We supply construction kits to schools. Technology teachers ask for a wooden robot arm that is moved by air from a small battery-driven pump, and that pupils build themselves.

1. Volume is 3,000 kits a year. It is a cheap product, bought by the class set.
2. The arm picks up an object of 20 g from the desk, and keeps hold of it while it is lifted and turned.
3. It grips no higher than 30 mm above the desk and raises the grip by at least 150 mm.
4. The jaw tips reach at least 160 mm from the turning axis. The arm turns through at least 60°.
5. The jaw tips open at least 150 mm, so that pupils need not aim exactly. Opening or closing takes 1.5 s at most.
6. The arm turns at 60°/s and lifts at 40°/s.
7. Pupils command turning, lifting and gripping by hand, one at a time. A motion that isn't chosen stays where it was left. There is no controller, so no motion may damage anything at its ends.
8. Supply is 4.5 V and 1.8 W from the AA cells that schools stock. Air pressure is 0.5 bar at most.
9. The base under the arm fits a space of 240 × 150 mm; moving parts may overhang it. The whole kit weighs 1.2 kg at most.
10. Pupils put it together with wood glue and ordinary classroom hand tools, and a worn or broken part can be changed.
11. We are a small wood shop with some light metalwork and plastics. Our moulds open in one straight pull, without slides. We have no labour for assembly, so the kit leaves as loose pieces.

## Design

**What 20 g at arm's length asks for**

Gripped 210 mm ahead of the lifting shaft, the object needs 0.02 × 9.81 × 0.21 = 0.041 N m. Two bare wooden jaws at a friction of 0.3 must each press with 0.2 / (2 × 0.3) = 0.33 N. These are small loads, but the air is weak too. The rest of the boom must therefore balance itself, and friction decides the cylinder.

**Syringes as cylinders**

A 10 ml syringe has a 15.9 mm bore, so 199 mm² gives 7.9 N at 40 kPa and 9.9 N at 50 kPa. I estimate the stopper's friction at 3 N, still to be tested, which leaves about 5 N. A return spring would have to beat the same 3 N and leave under 2 N. The pump's suction therefore pulls each plunger back, and every cylinder needs only one hose.

The barrel and stopper are bought. The plunger is our own PP moulding with a ready-made eye for a 4 mm pin, so no pupil has to drill one.

Each barrel lies in two spring clips. Under pressure its flange bears against the rear clip. Under suction only friction holds it: at an estimated 17 N a jaw, four jaws hold 4 × 17 × 0.15 = 10.2 N. Suction pulls with up to 9.9 N, too close for a guess: the grip must be measured, or a stop put behind each flange.

**Lifting from behind**

A syringe under the boom is the obvious layout. Fully closed, it measures about 95 mm from nozzle tip to pin, and the boom shaft is only 80 mm above the turntable's underside. A higher shaft would lose the low pick-up. The syringe therefore hangs on a rocker between two posts, 70 mm above the boom shaft, and pushes the boom's tail down.

Its effective lever is 42 to 62 mm, so the weakest position gives 5 × 0.042 = 0.21 N m against the 0.041 needed. A maple block on the tail, 70 × 39 × 28 mm and about 53 g, gives 0.053 × 9.81 × 0.117 = 0.061 N m and roughly balances the jaws.

The boom is 310 × 39 × 10 mm plywood. It moves from 19° down, where it meets the crank pin, to 30° up, where its tail lands on the column's top spacer. Boom and rocker turn on screw eyes over 4 mm beech dowels. Each eye sits 7 mm from its post, so even 12 N on a shaft gives 6 × 7 / 6.3 = 7 MPa, against roughly 100 for beech.

**Turning on a sleeve**

The column stands on a 70 mm disc of PP and turns on a brass sleeve pressed into the base. The lock nut tightens onto the sleeve, not onto the wood, and leaves 0.5 mm of end play. With about 0.4 kg on the disc, friction from the weight is at most 3.9 × 0.3 × 0.035 = 0.04 N m. The syringe works on a lever of 36 to 46 mm and gives at least 5 × 0.036 = 0.18 N m.

The crank pin's arc bows about 9 mm from a straight line over the range. A fixed barrel would jam, so the barrel lies on a carrier that swings about one screw. A steel pin in an arc groove ends the turn at both sides, 72° apart. At one end the stopper is still 5.6 mm inside its barrel, and the raised arm's tail clears the base by about 3 mm.

**Jaws from one pattern**

Both jaws are the same 8 mm plywood piece, one turned over. Two steel links, 40 mm between holes, join them to the plunger. A 28 mm stroke opens each jaw by 63°, until the link screws meet the boom's edges. Closed is the weakest position: at 50 kPa, 10 − 3 = 7 N at the plunger gives about 1 N a jaw in the hollow and 0.7 N at the tips.

**Three levers, no tees**

A separate pressure-and-suction valve for each cylinder would need two supply lines split three ways, which takes four tees. I put the valves in a chain. The first selects pressure or suction, the second sends it to the turning cylinder or onwards, and the third chooses lift or gripper.

Set upright, the third lever feeds the lift and shuts the gripper's air in. That is the carrying position. It is only about 8° wide either way, and a slip can drop the load. The lever needs a detent, which isn't in the model yet.

Each valve has an ABS body, an acetal lever and a greased NBR seal. The seal is squeezed from 1.5 to 1.2 mm.

**Pump, cells and hoses**

The pump is a bought diaphragm type: 4.5 V, 0.4 A, 2 L/min, 50 kPa either way. Three AA cells in series supply it through a bronze strip that the pupil holds down. Letting go stops the pump.

That switch is in series with the motor and can't break a short between the holder's own leads. At an estimated 0.2 Ω a cell, leads that touch during wiring would draw 4.5 / 0.6 = 7.5 A and could burn a pupil. The holder is therefore bought with a resettable fuse in place of the bridge between the first two cells, where all its current must pass. The fuse holds 0.75 A, against the motor's 0.4 A, and trips at 1.5 A.

The controls stand on their own 130 × 95 mm board, because a common plate would be 340 mm long. Three hoses reach the arm. The turning and lifting hoses are tied to an eye in the base. The gripper hose arches free and is 460 mm long, which leaves slack on the desk.

**Wood first, tools where the count pays**

Base and control board are 15 mm plywood. A 3 mm steel base would weigh 0.64 kg against about 0.27 kg and break the mass limit. Posts and spacers are spruce. Nearly all the wood is straight strip, sawn and drilled in jigs; only the jaws need a routed outline, and the turntable a routed groove.

The six syringe clips and two links in each kit justify blanking dies. The single bracket, pump clip and switch strip are laser-cut and then bent. Valve parts and plungers are moulded. The valve's hooks are formed through windows in its plate, and the plunger parts along one rib, so no mould needs a slide.

**Building and repair**

Pupils glue the column, press the sleeve and stop pin into the base and bolt the column on. The carrier is screwed on next, and the turning syringe goes over its crank pin into the carrier's clips. The boom slides between the posts and gets its shaft, then the jaws, links and syringe. The rocker follows, and last come valves, wiring and hoses. The rubber rings pull off their pins by hand and the barrels snap out of their clips, so a syringe comes out without tools.

**Check against the brief**

- Volume: the processes suit 3,000 a year. Cost: not costed; parts and tooling must be priced before release.
- 20 g: met by calculation at 50 kPa, with three times the needed grip in the hollow and twice at the tips. How long the shut-in air lasts is to be tested.
- Grip height: met, 26 mm against 30. Rise: met, 173 mm against 150.
- Reach: met, 198 mm at the desk and about 180 mm fully raised, against 160. Turn: met, 72° against 60°.
- Jaw opening: met, about 175 mm against 150. Time: 28 mm at 25 mm/s is 1.1 s, to be tested.
- Speeds: to be tested. Turning at 60°/s takes at most 1.05 × 46 × 199 = 9.6 ml/s, or 0.6 L/min, and lifting takes 0.5 L/min. The pump gives 2 L/min with no back pressure.
- One motion at a time, by hand: met. Staying put: to be tested. The load puts about 1 N on the lift plunger against 3 N of estimated friction.
- Safe ends: met for a steady push, with a stop at each end of every motion. The most bent dowel, the crank pin, sees 10 × 18 / 6.3 = 29 MPa. Blows at full speed are to be tested.
- 4.5 V: met, by three AA cells in series. 1.8 W, 0.5 bar: the pump's rating, 4.5 × 0.4 = 1.8 W and 50 kPa, has no margin, so not shown. Both must be measured with fresh cells, and excess pressure needs a relief valve.
- Base: met, 210 × 130 mm in 240 × 150. Mass: met by estimate, 0.9 to 1.0 kg against 1.2, depending on the plywood.
- Classroom assembly: to be tested with a class. One soldered and three crimped lead ends need other tools, so the leads must be bought ready-made. Changing parts: met for syringes, hoses, valves and pump; glued wood is replaced as a unit: the column with its crank pin, the boom with its weight, the control board with its valve rail.
- Moulds without slides: met. Loose pieces: met, as pupils do all joining except within bought parts.

Some weak spots stay open. Position is held only by stopper friction; if it creeps, the valves must shut idle cylinders off. The jaw, link and carrier screws have no sleeves and must be backed off 0.3 mm by the pupil; they need sleeves like the column's.

The fuse limits a short between the cell holder's leads but doesn't prevent one. Before release the holder must be tested with its leads shorted, to see how warm fuse, cells and leads become.

design.py (build123d, millimetres) builds the pieces and their assembly, and ends with product, the parts list, where each made piece names the folder of its shop programs. Part 1 of 2:

FILE: design.py
"""Wooden pneumatic robot arm: three syringes, an electric air pump and three lever valves."""

from math import asin, atan2, cos, degrees, hypot, radians, sin, sqrt

from build123d import *


ON_FLOOR = (Align.CENTER, Align.CENTER, Align.MIN)
HANGING = (Align.CENTER, Align.CENTER, Align.MAX)

SLEW = -41  # column, from the base's long edge
LIFT = 23  # boom, above level
SLEW_RANGE, LIFT_RANGE = (-107, -35), (-19, 30)
BOARD_AT, BOARD_TURN = (-197, -38), -3

PLATE_T, STRIP_W, STRIP_T = 15, 40, 10
BOOM_W = STRIP_W - 1  # boom, rocker and counterweight run free between the posts
DOWEL_D, DOWEL_SEAT, DOWEL_RUN = 4, 4.1, 4.3
LEAD_IN = 0.4  # at the mouth of each dowel seat
PILOT, PILOT_EYE, PILOT_CARRIER, PILOT_M3 = 2, 1.5, 2.4, 2.5  # core holes of the screws
SCREW_CLEAR = 3.2
PLAY = 0.2
SCREW_PLAY = 0.3  # the screws that carrier, jaws and links turn on are driven home and backed off so far, whatever the plywood's thickness

# Base and slew carrier
BASE_L, BASE_W = 210, 130
SLEW_AT, CARRIER_AT = (145, 72), (19, 29)
DISC_T, DISC_HOLE, COLUMN_DISC_D, CARRIER_DISC_D = 0.5, 4.5, 70, 30
PIVOT_BORE_D, PIVOT_BORE_DEPTH, PIVOT_SCREW_L = 8.5, 6, 30  # M4 screw from below
SLEEVE_D, SLEEVE_WALL, SLEEVE_SEAT, SLEEVE_RUN, END_PLAY = 6.35, 1, 6.2, 6.5, 0.5  # the column turns on a sleeve that the lock nut is tightened onto
SLEEVE_L = PLATE_T - PIVOT_BORE_DEPTH + DISC_T + STRIP_T + END_PLAY
STOP_R, STOP_D, STOP_L, STOP_SEAT, STOP_DEPTH = 22, 4, 14, 3.8, 9.5  # a pin in the base ends the slew both ways
STOP_SLOT_W, STOP_SLOT_DEPTH = 5, 5  # its groove under the turntable
STOP_SLOT_ARC = SLEW_RANGE[1] - SLEW_RANGE[0] - degrees((STOP_SLOT_W - STOP_D) / STOP_R)
CARRIER_L, CARRIER_HEEL, CARRIER_HOLE = 100, 10, 3.8
SLEW_BARREL_X, SLEW_CLIP_X = 11, 16.5  # from the carrier's pivot
TIE_EYE_AT = (8, 57)  # so that the slew hose reaches it without a kink
TIE_TURN, TIE_SLOPE, TIE_WIRE, TIE_L, TIE_TAIL = 155, 60, 1.2, 14, 5

# Column, from the slew axis
TURNTABLE_L, TURNTABLE_HEEL = 120, 66
CRANK_AT, CRANK_PIN_L, CRANK_PIN_DEPTH = (45, -10), 36, 7.5  # so that the boom has its whole drop
POST_X, POST_H, BOOM_SHAFT_Z, ROCKER_SHAFT_Z, SHAFT_L = -27, 180, 80, 150, 72
POST_FOOT = 2  # the posts end above the turntable's underside, so that thin layers never bring them onto the base
SPACERS = 3
SPACER_L = TURNTABLE_HEEL + POST_X + STRIP_W / 2
JOINT_DOWEL_L, DOWEL_IN_POST, DOWEL_IN_STACK = 14, 6, 9  # all four stand in the top spacer, so no layer's thickness comes between them
JOINT_DOWEL_Y = STRIP_W / 2 + DOWEL_IN_POST - 0.5 - JOINT_DOWEL_L
JOINT_DOWEL_X, JOINT_DOWEL_Z = (-STRIP_W / 4, STRIP_W / 4), (SPACERS + 0.5) * STRIP_T

# Boom and rocker, from their shafts
BOOM_L, BOOM_TAIL = 310, 152
WEIGHT_L, WEIGHT_H = 70, 28
EYE_H, EYE_Y, EYE_BORE, EYE_WIRE, EYE_THREAD_D, EYE_THREAD_L, EYE_PILOT_DEPTH = 5, 13, 4.3, 1.6, 2.2, 7, 7.5
BRACKET_X, LIFT_PIN_L = -67, 34
GRIP_BARREL_X, GRIP_CLIP_X = 6, 19
ROCKER_L, ROCKER_HEAD, LIFT_BARREL_X, LIFT_CLIP_X = 75, 35, -35, -29

# Jaws, from their pivots, closed
JAW_T, JAW_AT, JAW_LINK_AT = 8, (147, 10), (2, 21)
JAW_CORNERS = [((-9, -6), 6), ((-6, 28), 3), ((44, 26), 10), ((93, 3), 3), ((93, -9.9), 2), ((86, -9.9), 4), ((40, -9.4), 4)]
JAW_HOLLOW = (63, -0.7)
JAW_OPEN = 63  # the link screws meet the boom's edges
JAW_SCREW_L = 16  # its point stays inside the boom
GRIP_PIN_L, GRIP_PIN_Z = 27, 3

# Perforated strip
PITCH, LINK_W, LINK_T, LINK_HOLE, LINK_PIN_HOLE, LINK_CORNER = 10, 10, 0.76, 3.2, DOWEL_RUN, 0.6
LINK_HOLES, BRACKET_HOLES, BRACKET_R, BRACKET_K = 5, 7, 1, 0.43
LINK_L = (LINK_HOLES - 1) * PITCH
BRACKET_BEND = radians(90) * (BRACKET_R + BRACKET_K * LINK_T)  # the bends run through the second holes
BRACKET_FLAT = PITCH - BRACKET_BEND / 2
BRACKET_OUT = BRACKET_FLAT + BRACKET_R + LINK_T
BRACKET_HOLE_Z = BRACKET_R + LINK_T + BRACKET_FLAT
LIFT_PIN_Z = BRACKET_HOLE_Z + PITCH
RING_D, RING_BORE, RING_H = 8.5, 3.5, 4  # stretched by a seventh on its dowel
WASHER_D, WASHER_T = 9, 0.8

# 10 ml syringe; the nozzle is a Luer slip cone (ISO 80369-7)
BARREL_D, BORE_D, BARREL_L, BARREL_END = 17.4, 15.9, 77, 1.2
FLANGE_W, FLANGE_H, FLANGE_T, FLANGE_TIP = 30, 20, 2, 8
GRIP_RIB_Y, GRIP_RIB_W, GRIP_RIB_H = (11.5, 13), 0.8, 0.3
NOZZLE_Z, NOZZLE_L, NOZZLE_D, NOZZLE_TAPER, NOZZLE_BORE = 5.5, 9.5, 4, 0.06, 2
TICK_FIRST, TICK_STEP, TICKS = 3, 5, 11
STOPPER_X, STOPPER_L, STOPPER_CONE = -75, 8, 1.5  # its back, from the plunger's pin
SQUEEZE = 0.2  # of the stoppers' lips and the pump's diaphragm
RIB_T, RIB_H, NECK_H, RIB_DRAFT = 1.2, 7.6, 5, 0.5
BUTTON_NECK, BUTTON_R, BUTTON_GAP, BUTTON_T = 4.2, 5, 2.5, 2
THUMB_X, THUMB_T, THUMB_D, THUMB_FLAT = 4.5, 1.5, 18, 8
SYRINGE_Z = 18
HOSE_D, HOSE_SEAT, LEAD_D = 4.8, 6, 1.3  # the hose's 3.2 bore is pushed so far over each nipple
TIE_W = HOSE_D + TIE_WIRE
TIED_AT = [TIE_L - TIE_W / 2 - k * HOSE_D for k in (0, 1)]  # the two hoses in the tie's loop

# Spring clips: what they grip, height of its axis, width, thickness, bend radius, the lip's length and slope.
# free: each heel is bent so many degrees further than it sits
SYRINGE_CLIP = dict(d=BARREL_D, h=SYRINGE_Z, w=8.5, t=0.6, bend=2.4, lip=3.5, flare=25, free=5.5)
PUMP_CLIP = dict(d=24.4, h=24, w=9.5, t=0.46, bend=2, lip=6, flare=45, free=7)  # 5 N a jaw
CLIP_FOOT_ANGLE, CLIP_WRAP, CLIP_FLAT, CLIP_CORNER, CLIP_BITE = 135, (42, 35), 0.7, 1.5, 0.04
CLIP_AT_FLANGE = BARREL_L - FLANGE_T - SYRINGE_CLIP["w"] / 2  # from the barrel's front

# Control board
BOARD_L, BOARD_W = 130, 95
RAIL_X, RAIL_W = 96, 30
VALVE_Y = (19, 52, 81)  # cylinder, branch and selector valve
HOLDER_AT, HOLDER_W, HOLDER_L, HOLDER_H, HOLDER_WALL, HOLDER_END = (51, 30), 46.5, 57.5, 15.5, 1, 1.4
CELL_D, CELL_L, CELL_PITCH, CELL_Z, CONTACT_T = 14.3, 50.3, 14.8, 8.2, 0.6
HOLDER_SCREWS, HOLDER_PAD, LEAD_Z = ((-CELL_PITCH / 2, -8), (CELL_PITCH / 2, 8)), 1.6, 2.8
SWITCH_AT, SWITCH_SPAN, SWITCH_W, SWITCH_T, SWITCH_R = (11, 41), 26, 6, 0.3, 1
SWITCH_HEEL, SWITCH_FOOT, SWITCH_RISE, SWITCH_RAMP, SWITCH_BLADE, TERMINAL_HOLE, TAG_T = 4, 5, 45, 4.5, 18, 3.4, 0.4
LUG_TURN, LUG_L, TAG_TURN, TAG_L, PLUG_L = 115, 14, 60, 8, 7
PUMP_AT, PUMP_CLIP_X = (17, 78), 42.5
BOARD_PILOT_DEPTH = 12

# Valve, from its pivot on the sealing face. The lever rides on a rubber seal, wetted with silicone grease, which presses it against washer and hooks
VALVE_W, VALVE_H, VALVE_T, VALVE_PIVOT_Z = 28, 28, 2, 22
VALVE_SCREW_X, VALVE_SCREW_Z, VALVE_SCREW_HOLE, SINK_D, RAIL_PILOT_DEPTH = 9, 4.5, 3.3, 6.1, 11
THROW, PORT_R, PORT_D = 26, 7, 1.7
NIPPLE_D, NIPPLE_L = 4, 7
PEG_AT, PEG_D, PEG_H = (10, 2), 3.4, 2.5
HOOK_D, HOOK_H, HOOK_STEP = 5, 3.8, 42
LEVER_T, LEVER_R, LEVER_SPREAD, HANDLE_W, HANDLE_ROOT, HANDLE_L = 2, 12.3, 57, 5.8, 5.5, 21.5
LEVER_Z, POCKET_DEPTH, POCKET_PLAY = 0.2, 1, 0.05
SEAL_W, SEAL_T, SEAL_DRAFT, SEAL_KEY_D = 4.5, 1.5, 10, 2  # squeezed by a fifth, with about 25 N
SLOT_W, SLOT_SHORT = 1.5, 2  # the slot ends so many degrees short of the ports, and one shuts before the other opens
SEAL_SPREAD = 2 * THROW - SLOT_SHORT
DRAFT, ROOT_R = 1, 0.3

# Air pump on a 370 motor, from the back of the can
CAN_D, CAN_L, CAN_WALL, MOTOR_SHAFT_D, MOTOR_HOLES = PUMP_CLIP["d"], 30.8, 0.8, 2, 17
TAB_W, TAB_T, TAB_L = 2.8, 0.5, 5
HEAD_D, HEAD_WALL, PUMP_PORT_D, PUMP_PORT_L, PUMP_PORT_BORE = 27, 1.3, 4.2, 7, 2.2
HOUSING_TOP, DECK_Z, DIAPHRAGM_Z, VALVE_PLATE_Z, COVER_Z, PUMP_L = 44, 48.5, 50.5, 52, 54, 58
INLET_Z, INLET_TURN, TAB_TURN = 36.5, 135, 210
CUP_R, CUP_D, CUP_WALL, TIE_R, TIE_D, DUCT_R, DUCT_D = 6, 8.4, 0.5, 11.2, 2, 7.5, 1.5
WOBBLE, WOBBLE_Z, ECCENTRIC_Z, INLET_FLAP_R, OUTLET_R = 12, 43, (33.5, 38), 7.4, 3.6


def polar(r, angle):
    return r * cos(radians(angle)), r * sin(radians(angle))


def turned(point, angle):
    x, y = polar(1, angle)
    return point[0] * x - point[1] * y, point[0] * y + point[1] * x


# Linkages
def slew_cylinder(slew):
    """The carrier's angle, and the distance from its pivot to the crank pin."""
    x, y = (a + b - c for a, b, c in zip(SLEW_AT, turned(CRANK_AT, slew), CARRIER_AT))
    return degrees(atan2(y, x)), hypot(x, y)


def lift_cylinder(lift):
    """The rocker's angle from upright, and the distance along it from its shaft to the lift pin."""
    x, z = turned((BRACKET_X, LIFT_PIN_Z - EYE_H), lift)
    z -= ROCKER_SHAFT_Z - BOOM_SHAFT_Z
    offset, reach = SYRINGE_Z - EYE_H, hypot(x, z)
    return degrees(atan2(-x, -z) - asin(offset / reach)), sqrt(reach**2 - offset**2)


def grip_linkage(opening):
    """A link's angle from the boom's middle line, and the place of the plunger's pin on that line."""
    x, y = (a + b for a, b in zip(JAW_AT, turned(JAW_LINK_AT, opening)))
    return degrees(asin(y / LINK_L)), x - sqrt(LINK_L**2 - y**2)


def strip_section(steps, t, start=(0, 0)):
    """The section of a bent strip. Its underside starts along x; steps are (straight, angle, inside radius), and a positive angle bends up."""
    with BuildSketch() as section:
        with BuildLine():
            ends = []
            for side in (0, t):
                tip, heading = Vector(start[0], start[1] + side), 0
                root = tip
                for straight, angle, radius in steps:
                    tip = Line(tip, tip + Vector(polar(straight, heading))) @ 1
                    if angle:
                        tip = JernArc(tip, polar(1, heading), radius + (t - side if angle > 0 else side), angle) @ 1
                        heading += angle
                ends.append((root, tip))
            for a, b in zip(*ends):
                Line(a, b)
        make_face()
    return section.sketch


def clip_steps(d, h, t, bend, lip, flare, **_):
    """One jaw of a clip, from the middle of its foot: foot, leg, waist, wrap and lip."""
    r, wrap = bend + t / 2, d / 2 - CLIP_BITE + t / 2
    below, above = CLIP_WRAP
    waist = Vector(polar(wrap + r, -below)) + Vector(0, h) - Vector(polar(CLIP_FLAT, 90 - below))
    leg_top = waist + Vector(polar(r, CLIP_FOOT_ANGLE + 90))
    heel = Vector(0, t / 2 + r) + Vector(polar(r, CLIP_FOOT_ANGLE - 90))
    leg = (leg_top.Y - heel.Y) / sin(radians(CLIP_FOOT_ANGLE))
    foot = leg_top.X - polar(leg, CLIP_FOOT_ANGLE)[0] - heel.X
    return [(foot, CLIP_FOOT_ANGLE, bend), (leg, 90 - below - CLIP_FOOT_ANGLE, bend), (CLIP_FLAT, below + above, wrap - t / 2),
            (CLIP_FLAT, flare - 90 - above, bend), (lip, 0, 0)]


BRACKET_STEPS = [(BRACKET_FLAT, 90, BRACKET_R), (BRACKET_FLAT + (BRACKET_HOLES / 2 - 2) * PITCH, 0, 0)]
SWITCH_STEPS = [(SWITCH_HEEL + SWITCH_FOOT, SWITCH_RISE, SWITCH_R), (SWITCH_RAMP, -SWITCH_RISE, SWITCH_R), (SWITCH_BLADE, 0, 0)]

# Hole patterns
CARRIER_CLIPS = [(SLEW_CLIP_X, 0), (SLEW_BARREL_X + CLIP_AT_FLANGE, 0)]
BOOM_CLIPS = [(GRIP_CLIP_X, 0), (GRIP_BARREL_X + CLIP_AT_FLANGE, 0)]
ROCKER_CLIPS = [(LIFT_CLIP_X, 0), (LIFT_BARREL_X + CLIP_AT_FLANGE, 0)]
EYES = [(0, -EYE_Y), (0, EYE_Y)]
STOP_OFFSET = polar(STOP_R, sum(SLEW_RANGE) / 2)
STOP_AT = (SLEW_AT[0] + STOP_OFFSET[0], SLEW_AT[1] + STOP_OFFSET[1])
SPACER_SEATS = [(POST_X + x, side) for x in JOINT_DOWEL_X for side in (-1, 1)]
JAW_PIVOTS = [(JAW_AT[0], -JAW_AT[1]), JAW_AT]
BOOM_PILOTS = [*BOOM_CLIPS, (BRACKET_X, 0), *JAW_PIVOTS]
CONTACT_AT = (SWITCH_AT[0], SWITCH_AT[1] - SWITCH_SPAN)
BOARD_PILOTS = [SWITCH_AT, CONTACT_AT, (PUMP_CLIP_X, PUMP_AT[1]), *((HOLDER_AT[0] + x, HOLDER_AT[1] + y) for x, y in HOLDER_SCREWS)]
RAIL_PILOTS = [(x, y + side * VALVE_SCREW_X) for x, y in zip((0, 0, RAIL_W), VALVE_Y) for side in (-1, 1)]
VALVE_SCREWS = [(side * VALVE_SCREW_X, VALVE_SCREW_Z - VALVE_PIVOT_Z) for side in (-1, 1)]
PORTS = [polar(PORT_R, -90 + k * 2 * THROW) for k in (-1, 0, 1)]
HOOKS = [polar(LEVER_R, -90 + k * HOOK_STEP) for k in (-1, 0, 1)]


# Wood
def make_base():
    with BuildPart() as base:
        Box(BASE_L, BASE_W, PLATE_T, align=Align.MIN)
        with Locations(Plane((*SLEW_AT, 0), z_dir=(0, 0, -1))):
            Hole(PIVOT_BORE_D / 2, PIVOT_BORE_DEPTH)
        with Locations((*SLEW_AT, PLATE_T)):
            CounterSinkHole(SLEEVE_SEAT / 2, SLEEVE_SEAT / 2 + LEAD_IN, PLATE_T, 90)
        with Locations((*STOP_AT, PLATE_T)):
            CounterSinkHole(STOP_SEAT / 2, STOP_SEAT / 2 + LEAD_IN, STOP_DEPTH, 90)
        with Locations((*TIE_EYE_AT, PLATE_T)):
            Hole(PILOT_EYE / 2, EYE_PILOT_DEPTH)
        with Locations(CARRIER_AT):
            Hole(PILOT_CARRIER / 2)
    return base.part


def make_carrier():
    with BuildPart() as carrier:
        with Locations((CARRIER_L / 2 - CARRIER_HEEL, 0)):
            Box(CARRIER_L, STRIP_W, STRIP_T, align=HANGING)
        Hole(CARRIER_HOLE / 2)
        with Locations(*CARRIER_CLIPS):
            Hole(PILOT / 2)
    return carrier.part


def arc_slot(radius, start, end, width):
    with BuildSketch() as slot:
        SlotArc(Edge.make_circle(radius, start_angle=start, end_angle=end), width)
    return slot.sketch


def make_turntable():
    with BuildPart() as turntable:
        with Locations((TURNTABLE_L / 2 - TURNTABLE_HEEL, 0)):
            Box(TURNTABLE_L, STRIP_W, STRIP_T, align=ON_FLOOR)
        with Locations(Plane((0, 0, 0), z_dir=(0, 0, -1))):
            CounterSinkHole(SLEEVE_RUN / 2, SLEEVE_RUN / 2 + LEAD_IN, STRIP_T, 90)
        extrude(arc_slot(STOP_R, -STOP_SLOT_ARC / 2, STOP_SLOT_ARC / 2, STOP_SLOT_W), amount=STOP_SLOT_DEPTH, dir=(0, 0, 1), mode=Mode.SUBTRACT)
        with Locations((*CRANK_AT, STRIP_T)):
            CounterSinkHole(DOWEL_SEAT / 2, DOWEL_SEAT / 2 + LEAD_IN, CRANK_PIN_DEPTH, 90)
    return turntable.part


def make_spacer():
    with BuildPart() as spacer:
        with Locations((SPACER_L / 2 - TURNTABLE_HEEL, 0)):
            Box(SPACER_L, STRIP_W, STRIP_T, align=ON_FLOOR)
    return spacer.part


def make_top_spacer():
    with BuildPart() as spacer:
        add(make_spacer())
        with Locations(*(Plane((x, side * STRIP_W / 2, STRIP_T / 2), z_dir=(0, side, 0)) for x, side in SPACER_SEATS)):
            CounterSinkHole(DOWEL_SEAT / 2, DOWEL_SEAT / 2 + LEAD_IN, DOWEL_IN_STACK, 90)
    return spacer.part


def make_post():
    with BuildPart() as post:  # its inner face is y = 0
        with Locations((0, 0, POST_FOOT)):
            Box(STRIP_W, STRIP_T, POST_H - POST_FOOT, align=(Align.CENTER, Align.MIN, Align.MIN))
        with Locations(*(Plane.XZ.shift_origin((x, 0, JOINT_DOWEL_Z)) for x in JOINT_DOWEL_X)):
            CounterSinkHole(DOWEL_SEAT / 2, DOWEL_SEAT / 2 + LEAD_IN, DOWEL_IN_POST, 90)
        with Locations(*(Plane.XZ.shift_origin((0, 0, z)) for z in (BOOM_SHAFT_Z, ROCKER_SHAFT_Z))):
            CounterSinkHole(DOWEL_SEAT / 2, DOWEL_SEAT / 2 + LEAD_IN, STRIP_T, 90)
    return post.part


def make_boom():
    with BuildPart() as boom:
        with Locations((BOOM_L / 2 - BOOM_TAIL, 0)):
            Box(BOOM_L, BOOM_W, STRIP_T, align=HANGING)
        with Locations(*BOOM_PILOTS):
            Hole(PILOT / 2)
        with Locations(*EYES):
            Hole(PILOT_EYE / 2, EYE_PILOT_DEPTH)
    return boom.part


def make_rocker():
    with BuildPart() as rocker:
        with Locations((ROCKER_L / 2 - ROCKER_HEAD, 0)):
            Box(ROCKER_L, BOOM_W, STRIP_T, align=HANGING)
        with Locations(*ROCKER_CLIPS):
            Hole(PILOT / 2)
        with Locations(*EYES):
            Hole(PILOT_EYE / 2, EYE_PILOT_DEPTH)
    return rocker.part


def make_counterweight():
    with BuildPart() as weight:
        Box(WEIGHT_L, BOOM_W, WEIGHT_H, align=(Align.MIN, Align.CENTER, Align.MIN))
    return weight.part


def make_jaw():
    """Turned over, it is the other jaw."""
    corners = [corner for corner, _ in JAW_CORNERS]
    with BuildPart() as jaw:
        with BuildSketch() as outline:
            with BuildLine():
                Polyline(corners[-1], *corners[:-1])
                ThreePointArc(corners[-2], JAW_HOLLOW, corners[-1])
            make_face()
            for corner, radius in JAW_CORNERS:
                fillet(outline.vertices().sort_by_distance((*corner, 0))[0], radius)
        extrude(amount=JAW_T, dir=(0, 0, 1))
        Hole(SCREW_CLEAR / 2)
        with Locations(JAW_LINK_AT):
            Hole(PILOT_M3 / 2)
    return jaw.part


def make_control_board():
    with BuildPart() as board:
        Box(BOARD_L, BOARD_W, PLATE_T, align=(Align.MIN, Align.MIN, Align.MAX))
        with Locations(*BOARD_PILOTS):
            Hole(PILOT / 2, BOARD_PILOT_DEPTH)
    return board.part


def make_valve_rail():
    with BuildPart() as rail:
        Box(RAIL_W, BOARD_W, STRIP_T, align=Align.MIN)
        with Locations(*(Plane.YZ.offset(x).shift_origin((x, y, VALVE_SCREW_Z)) for x, y in RAIL_PILOTS)):
            Hole(PILOT / 2, RAIL_PILOT_DEPTH)
    return rail.part


def dowel(length):
    with BuildPart() as rod:
        Cylinder(DOWEL_D / 2, length, align=ON_FLOOR)
    return rod.part


def make_shaft():
    return dowel(SHAFT_L)


def make_crank_pin():
    return dowel(CRANK_PIN_L)


def make_lift_pin():
    return dowel(LIFT_PIN_L)


def make_grip_pin():
    return dowel(GRIP_PIN_L)


def make_post_dowel():
    return dowel(JOINT_DOWEL_L)


# Rings and discs
def ring(outside, bore, height):
    with BuildPart() as part:
        Cylinder(outside / 2, height, align=ON_FLOOR)
        Hole(bore / 2)
    return part.part


def make_retaining_ring():
    return ring(RING_D, RING_BORE, RING_H)


def make_pivot_sleeve():
    return ring(SLEEVE_D, SLEEVE_D - 2 * SLEEVE_WALL, SLEEVE_L)


def make_column_disc():
    with BuildPart() as disc:
        add(ring(COLUMN_DISC_D, SLEEVE_RUN, DISC_T))
        with Locations(STOP_OFFSET):
            Hole(DISC_HOLE / 2)
    return disc.part


def make_carrier_disc():
    return ring(CARRIER_DISC_D, DISC_HOLE, DISC_T)


# Strip metal
def clip(size):
    """Its axis lies along x."""
    with BuildPart() as part:
        with BuildSketch(Plane.YZ):
            add(strip_section(clip_steps(**size), size["t"]))
        extrude(amount=size["w"] / 2, both=True)
        lip_end = part.faces().filter_by(lambda f: f.normal_at().dot(Vector(0, *polar(1, size["flare"]))) > 0.999).sort_by(Axis.Z)[-1]
        fillet(lip_end.edges().sort_by(SortBy.LENGTH)[:2], CLIP_CORNER)
        mirror(about=Plane.XZ)
        Cylinder(SCREW_CLEAR / 2, size["t"], align=ON_FLOOR, mode=Mode.SUBTRACT)
    return part.part


def make_syringe_clip():
    return clip(SYRINGE_CLIP)


def make_pump_clip():
    return clip(PUMP_CLIP)


def make_jaw_link():
    with BuildPart() as link:
        with BuildSketch():
            with Locations((LINK_L / 2, 0)):
                RectangleRounded(LINK_HOLES * PITCH, LINK_W, LINK_CORNER)
            Circle(LINK_PIN_HOLE / 2, mode=Mode.SUBTRACT)
            with Locations(*((k * PITCH, 0) for k in range(1, LINK_HOLES))):
                Circle(LINK_HOLE / 2, mode=Mode.SUBTRACT)
        extrude(amount=LINK_T)
    return link.part


def wrapped_hole():
    """A hole that a square bend runs through: round as seen on either leg."""
    with BuildPart() as hole:
        Cylinder(LINK_HOLE / 2, PITCH)
        Cylinder(LINK_HOLE / 2 + 0.05, PITCH, rotation=(90, 0, 0), mode=Mode.INTERSECT)
    return hole.part


def make_lift_bracket():
    with BuildPart() as bracket:
        with BuildSketch(Plane.YZ):
            add(strip_section(BRACKET_STEPS, LINK_T))
        extrude(amount=LINK_W / 2, both=True)
        fillet(bracket.edges().filter_by(Axis.Y).group_by(Axis.Z)[-1], LINK_CORNER)
        for z, d in ((BRACKET_HOLE_Z, LINK_HOLE), (LIFT_PIN_Z, LINK_PIN_HOLE)):
            with Locations(Plane.XZ.shift_origin((0, 0, z))):
                Hole(d / 2)
        with Locations((0, PITCH, BRACKET_HOLE_Z - PITCH)):
            add(wrapped_hole(), mode=Mode.SUBTRACT)
        mirror(about=Plane.XZ)
        Cylinder(LINK_HOLE / 2, LINK_T, align=ON_FLOOR, mode=Mode.SUBTRACT)
    return bracket.part


def make_switch_strip():
    with BuildPart() as strip:
        with BuildSketch(Plane.XZ):
            add(strip_section(SWITCH_STEPS, SWITCH_T, (-SWITCH_HEEL, 0)))
        extrude(amount=SWITCH_W / 2, both=True)
        upright = strip.edges().filter_by(Axis.Z).group_by(Axis.X)
        fillet(upright[0] + upright[-1], LINK_CORNER)
        Hole(TERMINAL_HOLE / 2)
    return strip.part


# Valve
def hook_undercut():
    """The room for the lever's rim under each hook; the mould reaches it through a window in the plate."""
    with BuildPart() as room:
        with BuildSketch(Plane.XY.offset(-VALVE_T)):
            with Locations(*HOOKS):
                Circle(HOOK_D / 2 + ROOT_R + 0.1)
            Circle(LEVER_R + PLAY + 0.1, mode=Mode.INTERSECT)
        extrude(amount=VALVE_T + LEVER_Z + LEVER_T, taper=DRAFT)
    return room.part


def make_valve_body():
    with BuildPart() as body:
        with Locations((0, VALVE_H / 2 - VALVE_PIVOT_Z)):
            Box(VALVE_W, VALVE_H, VALVE_T, align=HANGING)
        with BuildSketch():
            with Locations(PEG_AT, (-PEG_AT[0], PEG_AT[1])):
                Circle(PEG_D / 2)
        extrude(amount=PEG_H)
        with BuildSketch():
            with Locations(*HOOKS):
                Circle(HOOK_D / 2)
        extrude(amount=HOOK_H)
        fillet(body.edges().group_by(Axis.Z)[-1], 0.6)
        fillet(body.edges().filter_by(GeomType.CIRCLE).group_by(Axis.Z)[0], ROOT_R)
        add(hook_undercut(), mode=Mode.SUBTRACT)
        with BuildSketch(Plane.XY.offset(-VALVE_T)):
            with Locations(*PORTS):
                Circle(NIPPLE_D / 2)
        extrude(amount=-NIPPLE_L, taper=DRAFT)
        back = body.faces().filter_by(Plane.XY).sort_by(Axis.Z)[len(PORTS)]
        fillet([root for wire in back.inner_wires() for root in wire.edges() if root.is_closed], ROOT_R)
        chamfer(body.edges().group_by(Axis.Z)[0], 0.3)
        with Locations(*PORTS):
            Cone(PORT_D / 2 + 0.1, PORT_D / 2, VALVE_T + NIPPLE_L, align=HANGING, mode=Mode.SUBTRACT)
        Hole(SCREW_CLEAR / 2)
        with Locations(*VALVE_SCREWS):
            CounterSinkHole(VALVE_SCREW_HOLE / 2, SINK_D / 2, counter_sink_angle=90)
    return body.part


def seal_outline(play=0):
    """A band over all three ports, with a lug that lets it into its pocket one way up only."""
    with BuildSketch() as outline:
        add(arc_slot(PORT_R, -90 - SEAL_SPREAD, -90 + SEAL_SPREAD, SEAL_W + 2 * play))
        with Locations(polar(PORT_R - SEAL_W / 2, THROW - 90)):
            Circle(SEAL_KEY_D / 2 + play)
    return outline.sketch


def make_valve_seal():
    """Its back is z = 0. At either throw its slot joins the middle port to one side port, and the other lies open.
    Upright, the slot still joins the first side port, and the band's closed end shuts the second."""
    with BuildPart() as seal:
        extrude(seal_outline(), amount=SEAL_T, dir=(0, 0, -1), taper=SEAL_DRAFT)
        extrude(arc_slot(PORT_R, -90 - SEAL_SPREAD, -90 + THROW - SLOT_SHORT, SLOT_W), amount=SEAL_T, dir=(0, 0, -1), taper=-SEAL_DRAFT, mode=Mode.SUBTRACT)
    return seal.part


def make_valve_lever():
    rim, half = polar(LEVER_R, LEVER_SPREAD - 90), HANDLE_W / 2
    with BuildPart() as lever:
        with BuildSketch() as outline:
            with BuildLine():
                Polyline(rim, (half, HANDLE_ROOT), (half, HANDLE_L), (-half, HANDLE_L), (-half, HANDLE_ROOT), (-rim[0], rim[1]))
                ThreePointArc((-rim[0], rim[1]), (0, -LEVER_R), rim)
            make_face()
            fillet(outline.vertices().group_by(Axis.Y)[-1], 1.5)
            fillet(outline.vertices().group_by(Axis.Y)[1], 4)
            fillet(outline.vertices().group_by(Axis.Y)[0], 0.6)
        extrude(amount=LEVER_T)
        Hole(SCREW_CLEAR / 2)
        extrude(seal_outline(POCKET_PLAY), amount=POCKET_DEPTH, dir=(0, 0, 1), mode=Mode.SUBTRACT)
    return lever.part


# Syringe: barrel and stopper are bought
def make_syringe_barrel():
    with BuildPart() as barrel:
        with BuildSketch(Plane.YZ):
            Circle(BARREL_D / 2)
        extrude(amount=BARREL_L)
        fillet(barrel.edges().group_by(Axis.X)[0], 0.8)
        with BuildSketch(Plane.YZ.offset(BARREL_L)) as flange:
            with BuildLine():
                for side in (-1, 1):
                    x, y = side * FLANGE_W / 2, side * FLANGE_TIP / 2
                    Line((x, -y), (x, y))
                    ThreePointArc((x, y), (0, side * FLANGE_H / 2), (-x, y))
            make_face()
            fillet(flange.vertices(), 2)
        extrude(amount=-FLANGE_T)
        with BuildSketch(Plane.YZ.offset(BARREL_L - FLANGE_T)):  # finger ribs
            with Locations(*((side * y, 0) for y in GRIP_RIB_Y for side in (-1, 1))):
                SlotOverall(FLANGE_TIP, GRIP_RIB_W, rotation=90)
        extrude(amount=-GRIP_RIB_H)
        with Locations(Plane.YZ.offset(-NOZZLE_L).shift_origin((-NOZZLE_L, 0, NOZZLE_Z))):
            Cone(NOZZLE_D / 2, (NOZZLE_D + NOZZLE_TAPER * NOZZLE_L) / 2, NOZZLE_L, align=ON_FLOOR)
            Cylinder(NOZZLE_BORE / 2, NOZZLE_L + BARREL_END, align=ON_FLOOR, mode=Mode.SUBTRACT)
        with BuildSketch(Plane.YZ.offset(BARREL_END)):
            Circle(BORE_D / 2)
        extrude(amount=BARREL_L, mode=Mode.SUBTRACT)
        with BuildSketch(Plane.XY.rotated((120, 0, 0))) as ticks:  # one to a millilitre
            with Locations(*((TICK_FIRST + k * TICK_STEP, BARREL_D / 2) for k in range(TICKS))):
                Rectangle(0.4, 0.2)
        revolve(ticks.sketch, Axis.X, 90, mode=Mode.SUBTRACT)
    return barrel.part


def plunger_head():
    """The button that the stopper is pulled over."""
    back, front = STOPPER_X - BUTTON_GAP, STOPPER_X - BUTTON_GAP - BUTTON_T
    with BuildSketch() as head:
        Polygon((back + 0.1, 0), (back, BUTTON_R), (back - 0.6, BUTTON_R), (front + 0.1, BUTTON_NECK - 0.5), (front, 0), align=None)
    return head.sketch


def plunger_disc(x, d, t):
    """A disc across the plunger; it thins away from the mould's parting."""
    with BuildPart() as disc:
        with BuildSketch(), Locations((x, 0)):
            Rectangle(t, d + 2, align=(Align.MIN, Align.CENTER))
        extrude(amount=d / 2 + 1, both=True, taper=RIB_DRAFT)
        with BuildSketch(Plane.YZ.offset(x)):
            Circle(d / 2)
        extrude(amount=t, mode=Mode.INTERSECT)
    return disc.part


def make_syringe_plunger():
    """The eye for its pin is at the origin, and the thumb disc has a flat that clears the jaw links."""
    back, front = STOPPER_X + RIB_T / 2, STOPPER_X - BUTTON_GAP - 0.3
    edge = [(front, BUTTON_NECK), (back, BUTTON_NECK), (back, RIB_H), (-24, RIB_H), (-8, NECK_H), (THUMB_X + THUMB_T / 2, NECK_H)]
    outline = [*((x, -y) for x, y in edge), *edge[::-1]]
    with BuildPart() as plunger:
        with BuildSketch():  # upright rib
            Rectangle(-3 * STOPPER_X, RIB_T)
        extrude(amount=THUMB_D / 2, both=True, taper=RIB_DRAFT)
        with BuildSketch(Plane.XZ):
            Polygon(*outline, align=None)
        extrude(amount=RIB_T, both=True, mode=Mode.INTERSECT)
        with BuildSketch():  # level rib
            Polygon(*outline, align=None)
        extrude(amount=RIB_T / 2, both=True)
        fillet(plunger.edges().filter_by(Axis.X).filter_by(lambda edge: hypot(edge.center().Y, edge.center().Z) < RIB_T and edge.center().Z), ROOT_R)
        for x in (STOPPER_X, STOPPER_X + 5):
            add(plunger_disc(x, 2 * (RIB_H + 0.1), RIB_T))
        revolve(plunger_head(), Axis.X)
        add(plunger_disc(THUMB_X, THUMB_D, THUMB_T))
        split(bisect_by=Plane.XY.offset(-THUMB_FLAT))
        with Locations(*(Plane((0, 0, side * NECK_H), z_dir=(0, 0, side)) for side in (-1, 1))):
            CounterSinkHole(LINK_PIN_HOLE / 2, LINK_PIN_HOLE / 2 + LEAD_IN, 2 * NECK_H, 90)
    return plunger.part


def make_syringe_stopper():
    front, r = STOPPER_X - STOPPER_L, BORE_D / 2 + SQUEEZE
    with BuildPart() as stopper:
        with BuildSketch():
            Polygon((STOPPER_X, 0), (STOPPER_X, r), (STOPPER_X - 1.5, r), (STOPPER_X - 2.5, r - 0.6), (front + 2.5, r - 0.6), (front + 1.5, r), (front, r),
                    (front - STOPPER_CONE, 0), align=None)
            add(plunger_head(), mode=Mode.SUBTRACT)
            with Locations((STOPPER_X, 0)):
                Rectangle(BUTTON_GAP, BUTTON_NECK, align=(Align.MAX, Align.MIN), mode=Mode.SUBTRACT)
        revolve(axis=Axis.X)
    return stopper.part


# Air pump (bought)
def cups():
    return PolarLocations(CUP_R, 3)


def between_cups(r):
    return PolarLocations(r, 3, start_angle=60)


def at_height(z):
    return Plane.XY.offset(z)


WOBBLE_PLANE = at_height(WOBBLE_Z).rotated((0, WOBBLE, 0))
MOTOR_SCREWS = [(0, side * MOTOR_HOLES / 2) for side in (-1, 1)]
MOTOR_TABS = [polar(MOTOR_HOLES / 2, TAB_TURN + turn) for turn in (0, 180)]


def make_motor_can():
    with BuildPart() as can:
        Cylinder(CAN_D / 2, CAN_L, align=ON_FLOOR)
        fillet(can.edges().group_by(Axis.Z)[-1], 0.6)
        Cylinder(CAN_D / 2 - CAN_WALL, CAN_L - 1.5, align=ON_FLOOR, mode=Mode.SUBTRACT)
        Cylinder(3.2, CAN_L + 1.7, align=ON_FLOOR)  # front bush
        Cylinder(3.2, CAN_L - 1.5, align=ON_FLOOR, mode=Mode.SUBTRACT)
        Hole(MOTOR_SHAFT_D / 2 + 0.02)
        with Locations(*MOTOR_SCREWS):
            Hole(1.5)
        with PolarLocations(CAN_D / 2, 2, start_angle=TAB_TURN - 30):  # crimp notches
            Box(3, 2.5, 2.3, align=ON_FLOOR, mode=Mode.SUBTRACT)
    return can.part


def make_motor_magnet():
    return ring(CAN_D - 2 * CAN_WALL, 17.4, 18)


def make_motor_rotor():
    with BuildPart() as rotor:
        with BuildSketch(at_height(10)):
            Circle(8.4)
            Circle(7, mode=Mode.SUBTRACT)
            with between_cups(8):
                Rectangle(3, 1.5, mode=Mode.SUBTRACT)
            Circle(2.5)
            with PolarLocations(4.5, 3):
                Rectangle(5.5, 2)
        extrude(amount=16)
        with BuildSketch(at_height(8.5)):  # windings
            with PolarLocations(4.4, 3):
                RectangleRounded(3.4, 5.6, 0.8)
        extrude(amount=19)
        with Locations((0, 0, 3)):  # commutator
            Cylinder(2.2, 5, align=ON_FLOOR)
        Cylinder(MOTOR_SHAFT_D / 2, ECCENTRIC_Z[0] + 2.5, align=ON_FLOOR)
    return rotor.part


def make_motor_brush_cap():
    with BuildPart() as cap:
        Cylinder(CAN_D / 2 - CAN_WALL, 2.3, align=ON_FLOOR)
        Cylinder(3.2, 1.7, align=HANGING)
        Cylinder(MOTOR_SHAFT_D / 2 + 0.02, 2.3, align=ON_FLOOR, mode=Mode.SUBTRACT)
        with PolarLocations(7, 2, start_angle=TAB_TURN + 70):
            Hole(0.8)
        with PolarLocations(MOTOR_HOLES / 2, 2, start_angle=TAB_TURN):  # flat tabs, DIN 46244 2.8
            Box(TAB_T, TAB_W, TAB_L, align=HANGING)
            Box(1.5, 6, 6.5, align=ON_FLOOR)
        with BuildSketch(at_height(4.5)):  # brushes
            with PolarLocations(0, 2, start_angle=TAB_TURN):
                with Locations((3.5, 2.4)):
                    Rectangle(9, 0.4)
        extrude(amount=2)
    return cap.part


def make_pump_housing():
    with BuildPart() as housing:
        with BuildSketch(at_height(CAN_L)):
            Circle(HEAD_D / 2)
        extrude(amount=HOUSING_TOP - CAN_L)
        inlet = Plane((0, 0, INLET_Z), z_dir=polar(1, INLET_TURN))
        with BuildSketch(inlet):
            Circle(PUMP_PORT_D / 2)
        extrude(amount=HEAD_D / 2 + PUMP_PORT_L)
        with BuildSketch(at_height(CAN_L + 1.7)):
            Circle(HEAD_D / 2 - HEAD_WALL)
            with between_cups(TIE_R):
                Circle(2.1, mode=Mode.SUBTRACT)
        extrude(amount=HOUSING_TOP - CAN_L, mode=Mode.SUBTRACT)
        with BuildSketch(inlet):
            Circle(PUMP_PORT_BORE / 2)
        extrude(amount=HEAD_D, mode=Mode.SUBTRACT)
        with Locations(at_height(CAN_L)):
            Hole(3.2)
            with Locations(*MOTOR_SCREWS):
                Hole(SCREW_CLEAR / 2)
        with BuildSketch(at_height(HOUSING_TOP)):
            with between_cups(TIE_R):
                Circle(TIE_D / 2)
        extrude(amount=-8, mode=Mode.SUBTRACT)
    return housing.part


def make_pump_eccentric():
    with BuildPart() as eccentric:
        with BuildSketch(at_height(ECCENTRIC_Z[0])):
            Circle(4.2)
        extrude(amount=ECCENTRIC_Z[1] - ECCENTRIC_Z[0])
        Cylinder(MOTOR_SHAFT_D / 2, ECCENTRIC_Z[0] + 2.5, align=ON_FLOOR, mode=Mode.SUBTRACT)
        with Locations(WOBBLE_PLANE):
            Cylinder(0.75, 6.5, align=HANGING, mode=Mode.SUBTRACT)
    return eccentric.part


def make_pump_pin():
    with BuildPart() as pin:
        with Locations(WOBBLE_PLANE):
            Cylinder(0.75, 6.5, align=HANGING)
    return pin.part


def make_pump_wobble_plate():
    with BuildPart() as plate:
        with BuildSketch(WOBBLE_PLANE):
            with PolarLocations(CUP_R / 2, 3):
                SlotCenterToCenter(CUP_R, 5)
            with cups():
                Circle(1, mode=Mode.SUBTRACT)
        extrude(amount=0.75, both=True)
        with Locations(WOBBLE_PLANE):
            Cylinder(1.8, 4.2, align=HANGING)
            Cylinder(0.75, 4.2, align=HANGING, mode=Mode.SUBTRACT)
    return plate.part


def pump_lugs():
    """The carrier's three lugs, which stand in the diaphragm's rim at the tie screws."""
    with BuildSketch() as lugs:
        with between_cups(TIE_R + 0.6):
            Circle(2.6)
        Circle(HEAD_D / 2, mode=Mode.INTERSECT)
    return lugs.sketch


def make_pump_carrier():
    with BuildPart() as carrier:
        with BuildSketch(at_height(HOUSING_TOP)):
            Circle(HEAD_D / 2)
            Circle(HEAD_D / 2 - HEAD_WALL, mode=Mode.SUBTRACT)
            with between_cups(TIE_R):
                Circle(2.1)
        extrude(amount=DECK_Z - HOUSING_TOP)
        with BuildSketch(at_height(DECK_Z)):
            Circle(HEAD_D / 2)
            with cups():
                Circle(CUP_D / 2 + 0.1, mode=Mode.SUBTRACT)
        extrude(amount=DIAPHRAGM_Z - DECK_Z)
        with BuildSketch(at_height(DIAPHRAGM_Z)):
            add(pump_lugs())
        extrude(amount=VALVE_PLATE_Z - DIAPHRAGM_Z)
        with Locations(at_height(VALVE_PLATE_Z)):
            with between_cups(TIE_R):
                Hole(TIE_D / 2 + 0.1)
            with between_cups(DUCT_R):
                Hole(DUCT_D / 2)
    return carrier.part


def make_pump_diaphragm():
    with BuildPart() as diaphragm:
        with BuildSketch(at_height(DIAPHRAGM_Z - SQUEEZE)):
            Circle(HEAD_D / 2)
            add(pump_lugs(), mode=Mode.SUBTRACT)
            with between_cups(DUCT_R):
                Circle(DUCT_D / 2, mode=Mode.SUBTRACT)
        extrude(amount=VALVE_PLATE_Z - DIAPHRAGM_Z + SQUEEZE)
        for cup in cups().locations:
            stem = WOBBLE_PLANE.location * cup
            floor = stem.position.Z + 3.2
            with Locations((cup.position.X, cup.position.Y, VALVE_PLATE_Z)):
                Cylinder(CUP_D / 2, VALVE_PLATE_Z - floor, align=HANGING)
            with Locations(stem):
                Cylinder(1, 4)
            with Locations(stem * Pos(0, 0, 0.75)):
                Cylinder(2, 3, align=ON_FLOOR)
            with Locations(stem * Pos(0, 0, -0.75)):
                Cylinder(1.5, 1.25, align=HANGING)
            with Locations((cup.position.X, cup.position.Y, VALVE_PLATE_Z)):
                Cylinder(CUP_D / 2 - CUP_WALL, VALVE_PLATE_Z - floor - 1.2, align=HANGING, mode=Mode.SUBTRACT)
    return diaphragm.part


def make_pump_valve_plate():
    with BuildPart() as plate:
        with BuildSketch(at_height(VALVE_PLATE_Z)):
            Circle(HEAD_D / 2)
            Circle(0.6, mode=Mode.SUBTRACT)
            with PolarLocations(OUTLET_R, 3), Locations((0, 0), (INLET_FLAP_R - OUTLET_R, 0), (INLET_FLAP_R - OUTLET_R, 1.4)):
                Circle(0.5, mode=Mode.SUBTRACT)
            with between_cups(DUCT_R):
                Circle(DUCT_D / 2, mode=Mode.SUBTRACT)
            with between_cups(TIE_R):
                Circle(TIE_D / 2 + 0.1, mode=Mode.SUBTRACT)
        extrude(amount=COVER_Z - VALVE_PLATE_Z)
    return plate.part


def umbrella(d, stem):
    with BuildPart() as flap:
        Cylinder(d / 2, 0.4, align=ON_FLOOR)
        Cylinder(stem / 2, COVER_Z - VALVE_PLATE_Z, align=HANGING)
    return flap.part


def make_pump_inlet_flap():
    return umbrella(4.2, 1)


def make_pump_outlet_flap():
    return umbrella(2 * OUTLET_R + 1.8, 1.2)


def make_pump_cover():
    with BuildPart() as cover:
        with BuildSketch(at_height(COVER_Z)):
            Circle(HEAD_D / 2)
        extrude(amount=PUMP_L - COVER_Z)
        fillet(cover.edges().group_by(Axis.Z)[-1], 1)
        with Locations((0, 0, PUMP_L)):
            Cylinder(PUMP_PORT_D / 2, PUMP_PORT_L, align=ON_FLOOR)
        with BuildSketch(at_height(COVER_Z)):  # inlet gallery round the outlet chamber
            Circle(9.2)
            Circle(6, mode=Mode.SUBTRACT)
            Circle(5)
        extrude(amount=2.2, mode=Mode.SUBTRACT)
        with Locations(at_height(PUMP_L)):
            Hole(PUMP_PORT_BORE / 2)
            with between_cups(TIE_R):
                Hole(TIE_D / 2 + 0.1)
        with BuildSketch(at_height(PUMP_L)):
            with between_cups(TIE_R + 1.5):
                SlotCenterToCenter(3, 3.9)
        extrude(amount=-1.5, mode=Mode.SUBTRACT)
    return cover.part


# Cell holder (bought)
CELL_X = [k * CELL_PITCH for k in (-1, 0, 1)]
HOLDER_INSIDE = HOLDER_L / 2 - HOLDER_END
SPRING_L = 2 * HOLDER_INSIDE - CONTACT_T - CELL_L
COIL_R, COIL_WIRE, COIL_TURNS = 3, 0.5, 4
CONTACT_D, SPRING_BASE_D, BRIDGE_W = 6, 7, 2
FUSE_L, FUSE_W, FUSE_T = 4, 2.4, 0.8  # fits the holder's room for the contacts


def make_cell_holder():
    with BuildPart() as holder:
        Box(HOLDER_W, HOLDER_L, HOLDER_H, align=ON_FLOOR)
        fillet(holder.edges().filter_by(Axis.Y).group_by(Axis.Z)[-1], 5.5)
        with BuildSketch(Plane.XZ):  # a trough for each cell, with lips that it snaps past
            with Locations(*((x, CELL_Z) for x in CELL_X)):
                Circle(CELL_D / 2 + 0.05)
                Rectangle(CELL_D - 0.8, HOLDER_H, align=(Align.CENTER, Align.MIN))
        extrude(amount=HOLDER_INSIDE, both=True, mode=Mode.SUBTRACT)
        with Locations((0, 0, HOLDER_WALL)):  # the dividers stand at the ends only
            Box(2 * CELL_PITCH, HOLDER_L - 16, HOLDER_H, align=ON_FLOOR, mode=Mode.SUBTRACT)
        with Locations((0, 0, CELL_Z)):  # room for the contacts
            with GridLocations(0, 2 * HOLDER_INSIDE - 1, 1, 2):
                Box(2 * CELL_PITCH, 1, 3, mode=Mode.SUBTRACT)
        with BuildSketch(Plane.YZ) as notch:  # low side walls, with a finger notch
            with Locations((0, 13)):
                Rectangle(2 * HOLDER_INSIDE, HOLDER_H, align=(Align.CENTER, Align.MIN))
            with Locations((0, 7.5)):
                RectangleRounded(18, HOLDER_H, 2.5, align=(Align.CENTER, Align.MIN))
        extrude(notch.sketch, amount=HOLDER_W, both=True, mode=Mode.SUBTRACT)
        with Locations(*HOLDER_SCREWS):
            Cylinder(3.6, HOLDER_PAD, align=ON_FLOOR)
        with Locations(*((x, y, HOLDER_PAD) for x, y in HOLDER_SCREWS)):
            CounterSinkHole(VALVE_SCREW_HOLE / 2, SINK_D / 2, counter_sink_angle=90)
        with BuildSketch(Plane.XZ):
            with Locations(*((x, CELL_Z) for x in CELL_X), (-13, 3.4), (0, 3.4), (10.6, 3.4), (10.6, CELL_Z)):
                Circle(1)
            with Locations((-CELL_PITCH / 2, 6.5)):
                Rectangle(1.6, 8)
        extrude(amount=HOLDER_L, both=True, mode=Mode.SUBTRACT)
        with Locations(Plane.ZX.shift_origin((CELL_PITCH / 2, 0, LEAD_Z)).offset(HOLDER_L / 2)):
            Hole(1, HOLDER_L - HOLDER_END)
        with Locations((CELL_PITCH / 2, -HOLDER_INSIDE, LEAD_Z - 1)):  # the minus lead's way up to its spring
            Box(4, 6, 4, align=Align.MIN, mode=Mode.SUBTRACT)
    return holder.part


def eyelet(flange):
    """Riveted through an end wall, whose inner face is z = 0."""
    with BuildPart() as part:
        Cylinder(flange / 2, CONTACT_T, align=ON_FLOOR)
        Cylinder(1, HOLDER_END, align=HANGING)
        with Locations((0, 0, -HOLDER_END)):
            Cylinder(1.9, 0.4, align=HANGING)
            Hole(0.7, HOLDER_END)
    return part.part


def make_holder_contact():
    return eyelet(CONTACT_D)


def contact_coil():
    """A conical coil, 9 long when free and drawn as the cell presses it."""
    height = SPRING_L + CLIP_BITE - CONTACT_T - COIL_WIRE / 2
    with BuildPart() as coil:
        with BuildLine() as path:
            Helix(height / COIL_TURNS, height, COIL_R, center=(0, 0, CONTACT_T), cone_angle=-25)
        with BuildSketch(Plane(path.line @ 0, z_dir=path.line % 0)):
            Circle(COIL_WIRE / 2)
        sweep(is_frenet=True)
    return coil.part


def make_holder_spring():
    with BuildPart() as spring:
        Cylinder(SPRING_BASE_D / 2, CONTACT_T, align=ON_FLOOR)
        Cylinder(1.02, HOLDER_END - 0.4, align=HANGING)
        add(contact_coil())
    return spring.part


def make_holder_end_spring():
    """The minus terminal: the only spring that is riveted through the wall."""
    with BuildPart() as spring:
        add(eyelet(SPRING_BASE_D))
        add(contact_coil())
    return spring.part


def make_holder_bridge():
    """Joins the spring of one cell, at the origin, to the contact of the next; its ends lie against their rims."""
    with BuildPart() as bridge:
        with BuildSketch():
            Rectangle(CELL_PITCH, BRIDGE_W, align=(Align.MIN, Align.CENTER))
            Circle(SPRING_BASE_D / 2, mode=Mode.SUBTRACT)
            with Locations((CELL_PITCH, 0)):
                Circle(CONTACT_D / 2, mode=Mode.SUBTRACT)
        extrude(amount=CONTACT_T)
    return bridge.part


def make_holder_fuse():
    """A resettable fuse soldered into a bridge; all current from the holder passes it."""
    with BuildPart() as fuse:
        add(make_holder_bridge())
        with Locations((CELL_PITCH / 2, 0, 0)):
            Box(FUSE_L, FUSE_W, FUSE_T, align=ON_FLOOR)
    return fuse.part


def make_cell():
    with BuildPart() as cell:  # AA, IEC LR6
        Cylinder(CELL_D / 2, CELL_L - 1.2, align=ON_FLOOR)
        chamfer(cell.edges().filter_by(GeomType.CIRCLE), 0.4)
        Cylinder(2.55, CELL_L, align=ON_FLOOR)
    return cell.part


# Terminals (bought)
def tag(length):
    with BuildPart() as part:
        with BuildSketch():
            Circle(3)
            Rectangle(length, 2.8, align=(Align.MIN, Align.CENTER))
            Circle(TERMINAL_HOLE / 2, mode=Mode.SUBTRACT)
        extrude(amount=TAG_T)
    return part.part


def make_solder_tag():
    return tag(TAG_L)


def make_switch_lug():
    with BuildPart() as lug:
        add(tag(LUG_L))
        with Locations((LUG_L, 0, 0)):
            Box(6, 4, 3, align=(Align.MAX, Align.CENTER, Align.MIN))
    return lug.part


def make_motor_plug():
    with BuildPart() as plug:
        Box(3, 4.4, PLUG_L, align=HANGING)
        fillet(plug.edges().filter_by(Axis.Z), 1)
        Box(TAB_T - 0.04, TAB_W, TAB_L, align=HANGING, mode=Mode.SUBTRACT)  # grips the tab
    return plug.part


# Fasteners (bought)
def cross_recess(head):
    with BuildPart() as recess:
        Cone(0.08 * head, 0.28 * head, 0.25 * head, align=HANGING)
        with BuildSketch():
            Rectangle(head, 0.13 * head)
            Rectangle(0.13 * head, head)
        extrude(amount=-head, mode=Mode.INTERSECT)
    return recess.part


def pan_screw(d, length, head, height, point=False, slot=None):
    tip = [(0.1 * d, -length), (d / 2, 0.8 * d - length)] if point else [(0.38 * d, -length), (d / 2, 0.12 * d - length)]
    with BuildPart() as screw:
        with BuildSketch(Plane.XZ):
            with BuildLine():
                Polyline((0.3 * head, height), (0, height), (0, -length), *tip, (d / 2, 0), (head / 2, 0), (head / 2, 0.45 * height))
                RadiusArc((head / 2, 0.45 * height), (0.3 * head, height), -0.6 * height)
            make_face()
        revolve(axis=Axis.Z)
        with Locations((0, 0, height)):
            if slot:
                Box(head, slot, 0.4 * height, align=HANGING, mode=Mode.SUBTRACT)
            else:
                add(cross_recess(head), mode=Mode.SUBTRACT)
    return screw.part

def make_clip_screw():
    return pan_screw(2.9, 9.5, 5.5, 2.4, point=True)


def make_jaw_screw():
    return pan_screw(2.9, JAW_SCREW_L, 5.5, 2.4, point=True)


def make_carrier_screw():
    return pan_screw(3.5, 22, 6.6, 2.9, point=True, slot=1)


def make_link_screw():
    return pan_screw(3, 20, 5.6, 2.4)


def make_valve_screw():
    return pan_screw(3, 10, 5.6, 2.4)


def make_pivot_screw():
    return pan_screw(4, PIVOT_SCREW_L, 8, 3.1)


def make_motor_screw():
    return pan_screw(3, 3, 5, 1.6)


def make_pump_screw():
    return pan_screw(TIE_D, 20, 3.6, 1.4)


def make_wood_screw():
    with BuildPart() as screw:
        with BuildSketch(Plane.XZ):
            Polygon((0, 0), (0, -12), (0.1, -12), (1.5, -8.4), (1.5, -1.5), (3, 0), align=None)
        revolve(axis=Axis.Z)
        add(cross_recess(6), mode=Mode.SUBTRACT)
    return screw.part


def make_screw_eye():
    """The wood's face is z = 0; the eye's axis lies along y."""
    with BuildPart() as eye:
        with Locations(Plane.XZ.shift_origin((0, 0, EYE_H))):
            Torus((EYE_BORE + EYE_WIRE) / 2, EYE_WIRE / 2)
        with BuildSketch(Plane.XZ):
            neck = EYE_H - (EYE_BORE + EYE_WIRE) / 2
            Polygon((0, neck), (0, -EYE_THREAD_L), (0.2, -EYE_THREAD_L), (EYE_THREAD_D / 2, 2 - EYE_THREAD_L), (EYE_THREAD_D / 2, 0), (0.7, 0.6), (0.7, neck), align=None)
        revolve(axis=Axis.Z)
    return eye.part


def nut(d, flats, height):
    with BuildPart() as part:
        with BuildSketch():
            RegularPolygon(flats / 2, 6, major_radius=False)
        extrude(amount=height)
        with BuildSketch(Plane.XZ):
            Polygon((d / 2, 0), (flats / 2, 0), (0.6 * flats, 0.08 * flats), (0.6 * flats, height - 0.08 * flats), (flats / 2, height), (d / 2, height), align=None)
        revolve(axis=Axis.Z, mode=Mode.INTERSECT)
    return part.part


def lock_nut(d, flats, hexagon, height):
    with BuildPart() as part:
        add(nut(d, flats, hexagon))
        with Locations((0, 0, hexagon)):
            Cone(0.47 * flats, 0.4 * flats, height - hexagon, align=ON_FLOOR)
        Hole(d / 2)
    return part.part


def make_pivot_nut():
    return lock_nut(4, 7, 3.2, 5)


def make_valve_nut():
    return lock_nut(3, 5.5, 2.4, 4)


def make_stop_pin():
    with BuildPart() as pin:
        Cylinder(STOP_D / 2, STOP_L, align=ON_FLOOR)
        chamfer(pin.edges().filter_by(GeomType.CIRCLE), 0.4)
    return pin.part


def make_hose_tie():
    """A loop of coated wire along x, through the eye at the origin and round two hoses, with its ends twisted together."""
    with BuildPart() as tie:
        with BuildSketch(mode=Mode.PRIVATE) as loop, Locations((TIE_L / 2, 0)):
            SlotOverall(TIE_L, TIE_W)
        path = loop.face().outer_wire()
        with BuildSketch(Plane(path @ 0, z_dir=path % 0)):
            Circle(TIE_WIRE / 2)
        sweep(path=path)
        twist = Pos(TIE_L + TIE_WIRE / 2, 0)
        with Locations(twist):
            Sphere(1.2 * TIE_WIRE)
        with Locations(*(twist * Rot(0, 0, side * 50) * Rot(0, 90, 0) for side in (-1, 1))):
            Cylinder(TIE_WIRE / 2, TIE_TAIL, align=ON_FLOOR)
    return tie.part


def make_pivot_washer():
    return ring(WASHER_D, 4.3, WASHER_T)


def make_wide_washer():
    return ring(WASHER_D, SCREW_CLEAR, WASHER_T)


# Places of the links
CARRIER_TURN, SLEW_PIN_X = slew_cylinder(SLEW)
ROCKER_TILT, LIFT_PIN_X = lift_cylinder(LIFT)
LINK_TURN, GRIP_PIN_X = grip_linkage(0)
OVER, ALONG_Y, ALONG_X = Rot(180, 0, 0), Rot(-90, 0, 0), Rot(0, 90, 0)

COLUMN = Pos(*SLEW_AT, PLATE_T + DISC_T) * Rot(0, 0, SLEW)
PIVOT_WASHER = Pos(*SLEW_AT, PIVOT_BORE_DEPTH + SLEEVE_L)
TIE_EYE = Pos(*TIE_EYE_AT, PLATE_T) * Rot(0, 0, TIE_TURN)
TIE = TIE_EYE * Pos(0, 0, EYE_H) * Rot(0, -TIE_SLOPE, 0) * Pos((EYE_BORE - TIE_WIRE) / 2, 0, 0)
CARRIER = Pos(*CARRIER_AT, PLATE_T + DISC_T + STRIP_T) * Rot(0, 0, CARRIER_TURN)
BOOM_SHAFT, ROCKER_SHAFT = (COLUMN * Pos(POST_X, 0, z) for z in (BOOM_SHAFT_Z, ROCKER_SHAFT_Z))
BOOM = BOOM_SHAFT * Rot(0, -LIFT, 0) * Pos(0, 0, -EYE_H)
ROCKER = ROCKER_SHAFT * Rot(0, 0, 180) * Rot(0, 90 - ROCKER_TILT, 0) * Pos(0, 0, -EYE_H)
BARRELS = [link * Pos(x, 0, SYRINGE_Z) for link, x in ((CARRIER, SLEW_BARREL_X), (ROCKER, LIFT_BARREL_X), (BOOM, GRIP_BARREL_X))]
PLUNGERS = [CARRIER * Pos(SLEW_PIN_X, 0, SYRINGE_Z), ROCKER * Pos(LIFT_PIN_X, 0, SYRINGE_Z) * Rot(90, 0, 0), BOOM * Pos(GRIP_PIN_X, 0, SYRINGE_Z)]
CLIPS = [link * Pos(*spot) for link, places in ((CARRIER, CARRIER_CLIPS), (ROCKER, ROCKER_CLIPS), (BOOM, BOOM_CLIPS)) for spot in places]
LIFT_PIN = BOOM * Pos(BRACKET_X, 0, LIFT_PIN_Z)
LINK_Z = (JAW_T, JAW_T + WASHER_T)  # the left link lies on a washer and crosses over the right one
LINK_SCREWS = [BOOM * Pos(JAW_AT[0] + JAW_LINK_AT[0], side * (JAW_AT[1] + JAW_LINK_AT[1])) for side in (-1, 1)]

BOARD = Pos(*BOARD_AT, PLATE_T) * Rot(0, 0, BOARD_TURN)
VALVES = [BOARD * Plane((x, y, VALVE_PIVOT_Z), x_dir=(0, facing, 0), z_dir=(facing, 0, 0)).location
          for x, y, facing in zip((RAIL_X - VALVE_T, RAIL_X - VALVE_T, RAIL_X + RAIL_W + VALVE_T), VALVE_Y, (-1, -1, 1))]
LEVER_TURNS = (-THROW, -THROW, THROW)  # pressure to the lift
LEVERS = [place * Pos(0, 0, LEVER_Z) * Rot(0, 0, turn) for place, turn in zip(VALVES, LEVER_TURNS)]
PUMP = BOARD * Pos(*PUMP_AT, PUMP_CLIP["h"]) * ALONG_X
HOLDER = BOARD * Pos(*HOLDER_AT)
CELLS = [HOLDER * Pos(x, 0, CELL_Z) * Rot(turn, 0, 0) for x, turn in zip(CELL_X, (-90, 90, -90))]  # z points to plus
SWITCH = BOARD * Pos(*SWITCH_AT) * Rot(0, 0, -90)
LUG = BOARD * Pos(*SWITCH_AT, SWITCH_T) * Rot(0, 0, LUG_TURN)
TAG = BOARD * Pos(*CONTACT_AT) * Rot(0, 0, TAG_TURN)
HEAD_PROUD = 3 - TERMINAL_HOLE / 2  # a countersunk head stands on the rim of a tag's hole


def at(place, x=0, y=0, z=0):
    return [round(v, 3) for v in (place * Pos(x, y, z)).position]


def way(place, x=0, y=0, z=1):
    return [round(v, 5) for v in ((place * Pos(x, y, z)).position - place.position).normalized()]


if __name__ == "__main__":
    spacer, post, post_dowel, shaft, jaw, link = make_spacer(), make_post(), make_post_dowel(), make_shaft(), make_jaw(), make_jaw_link()
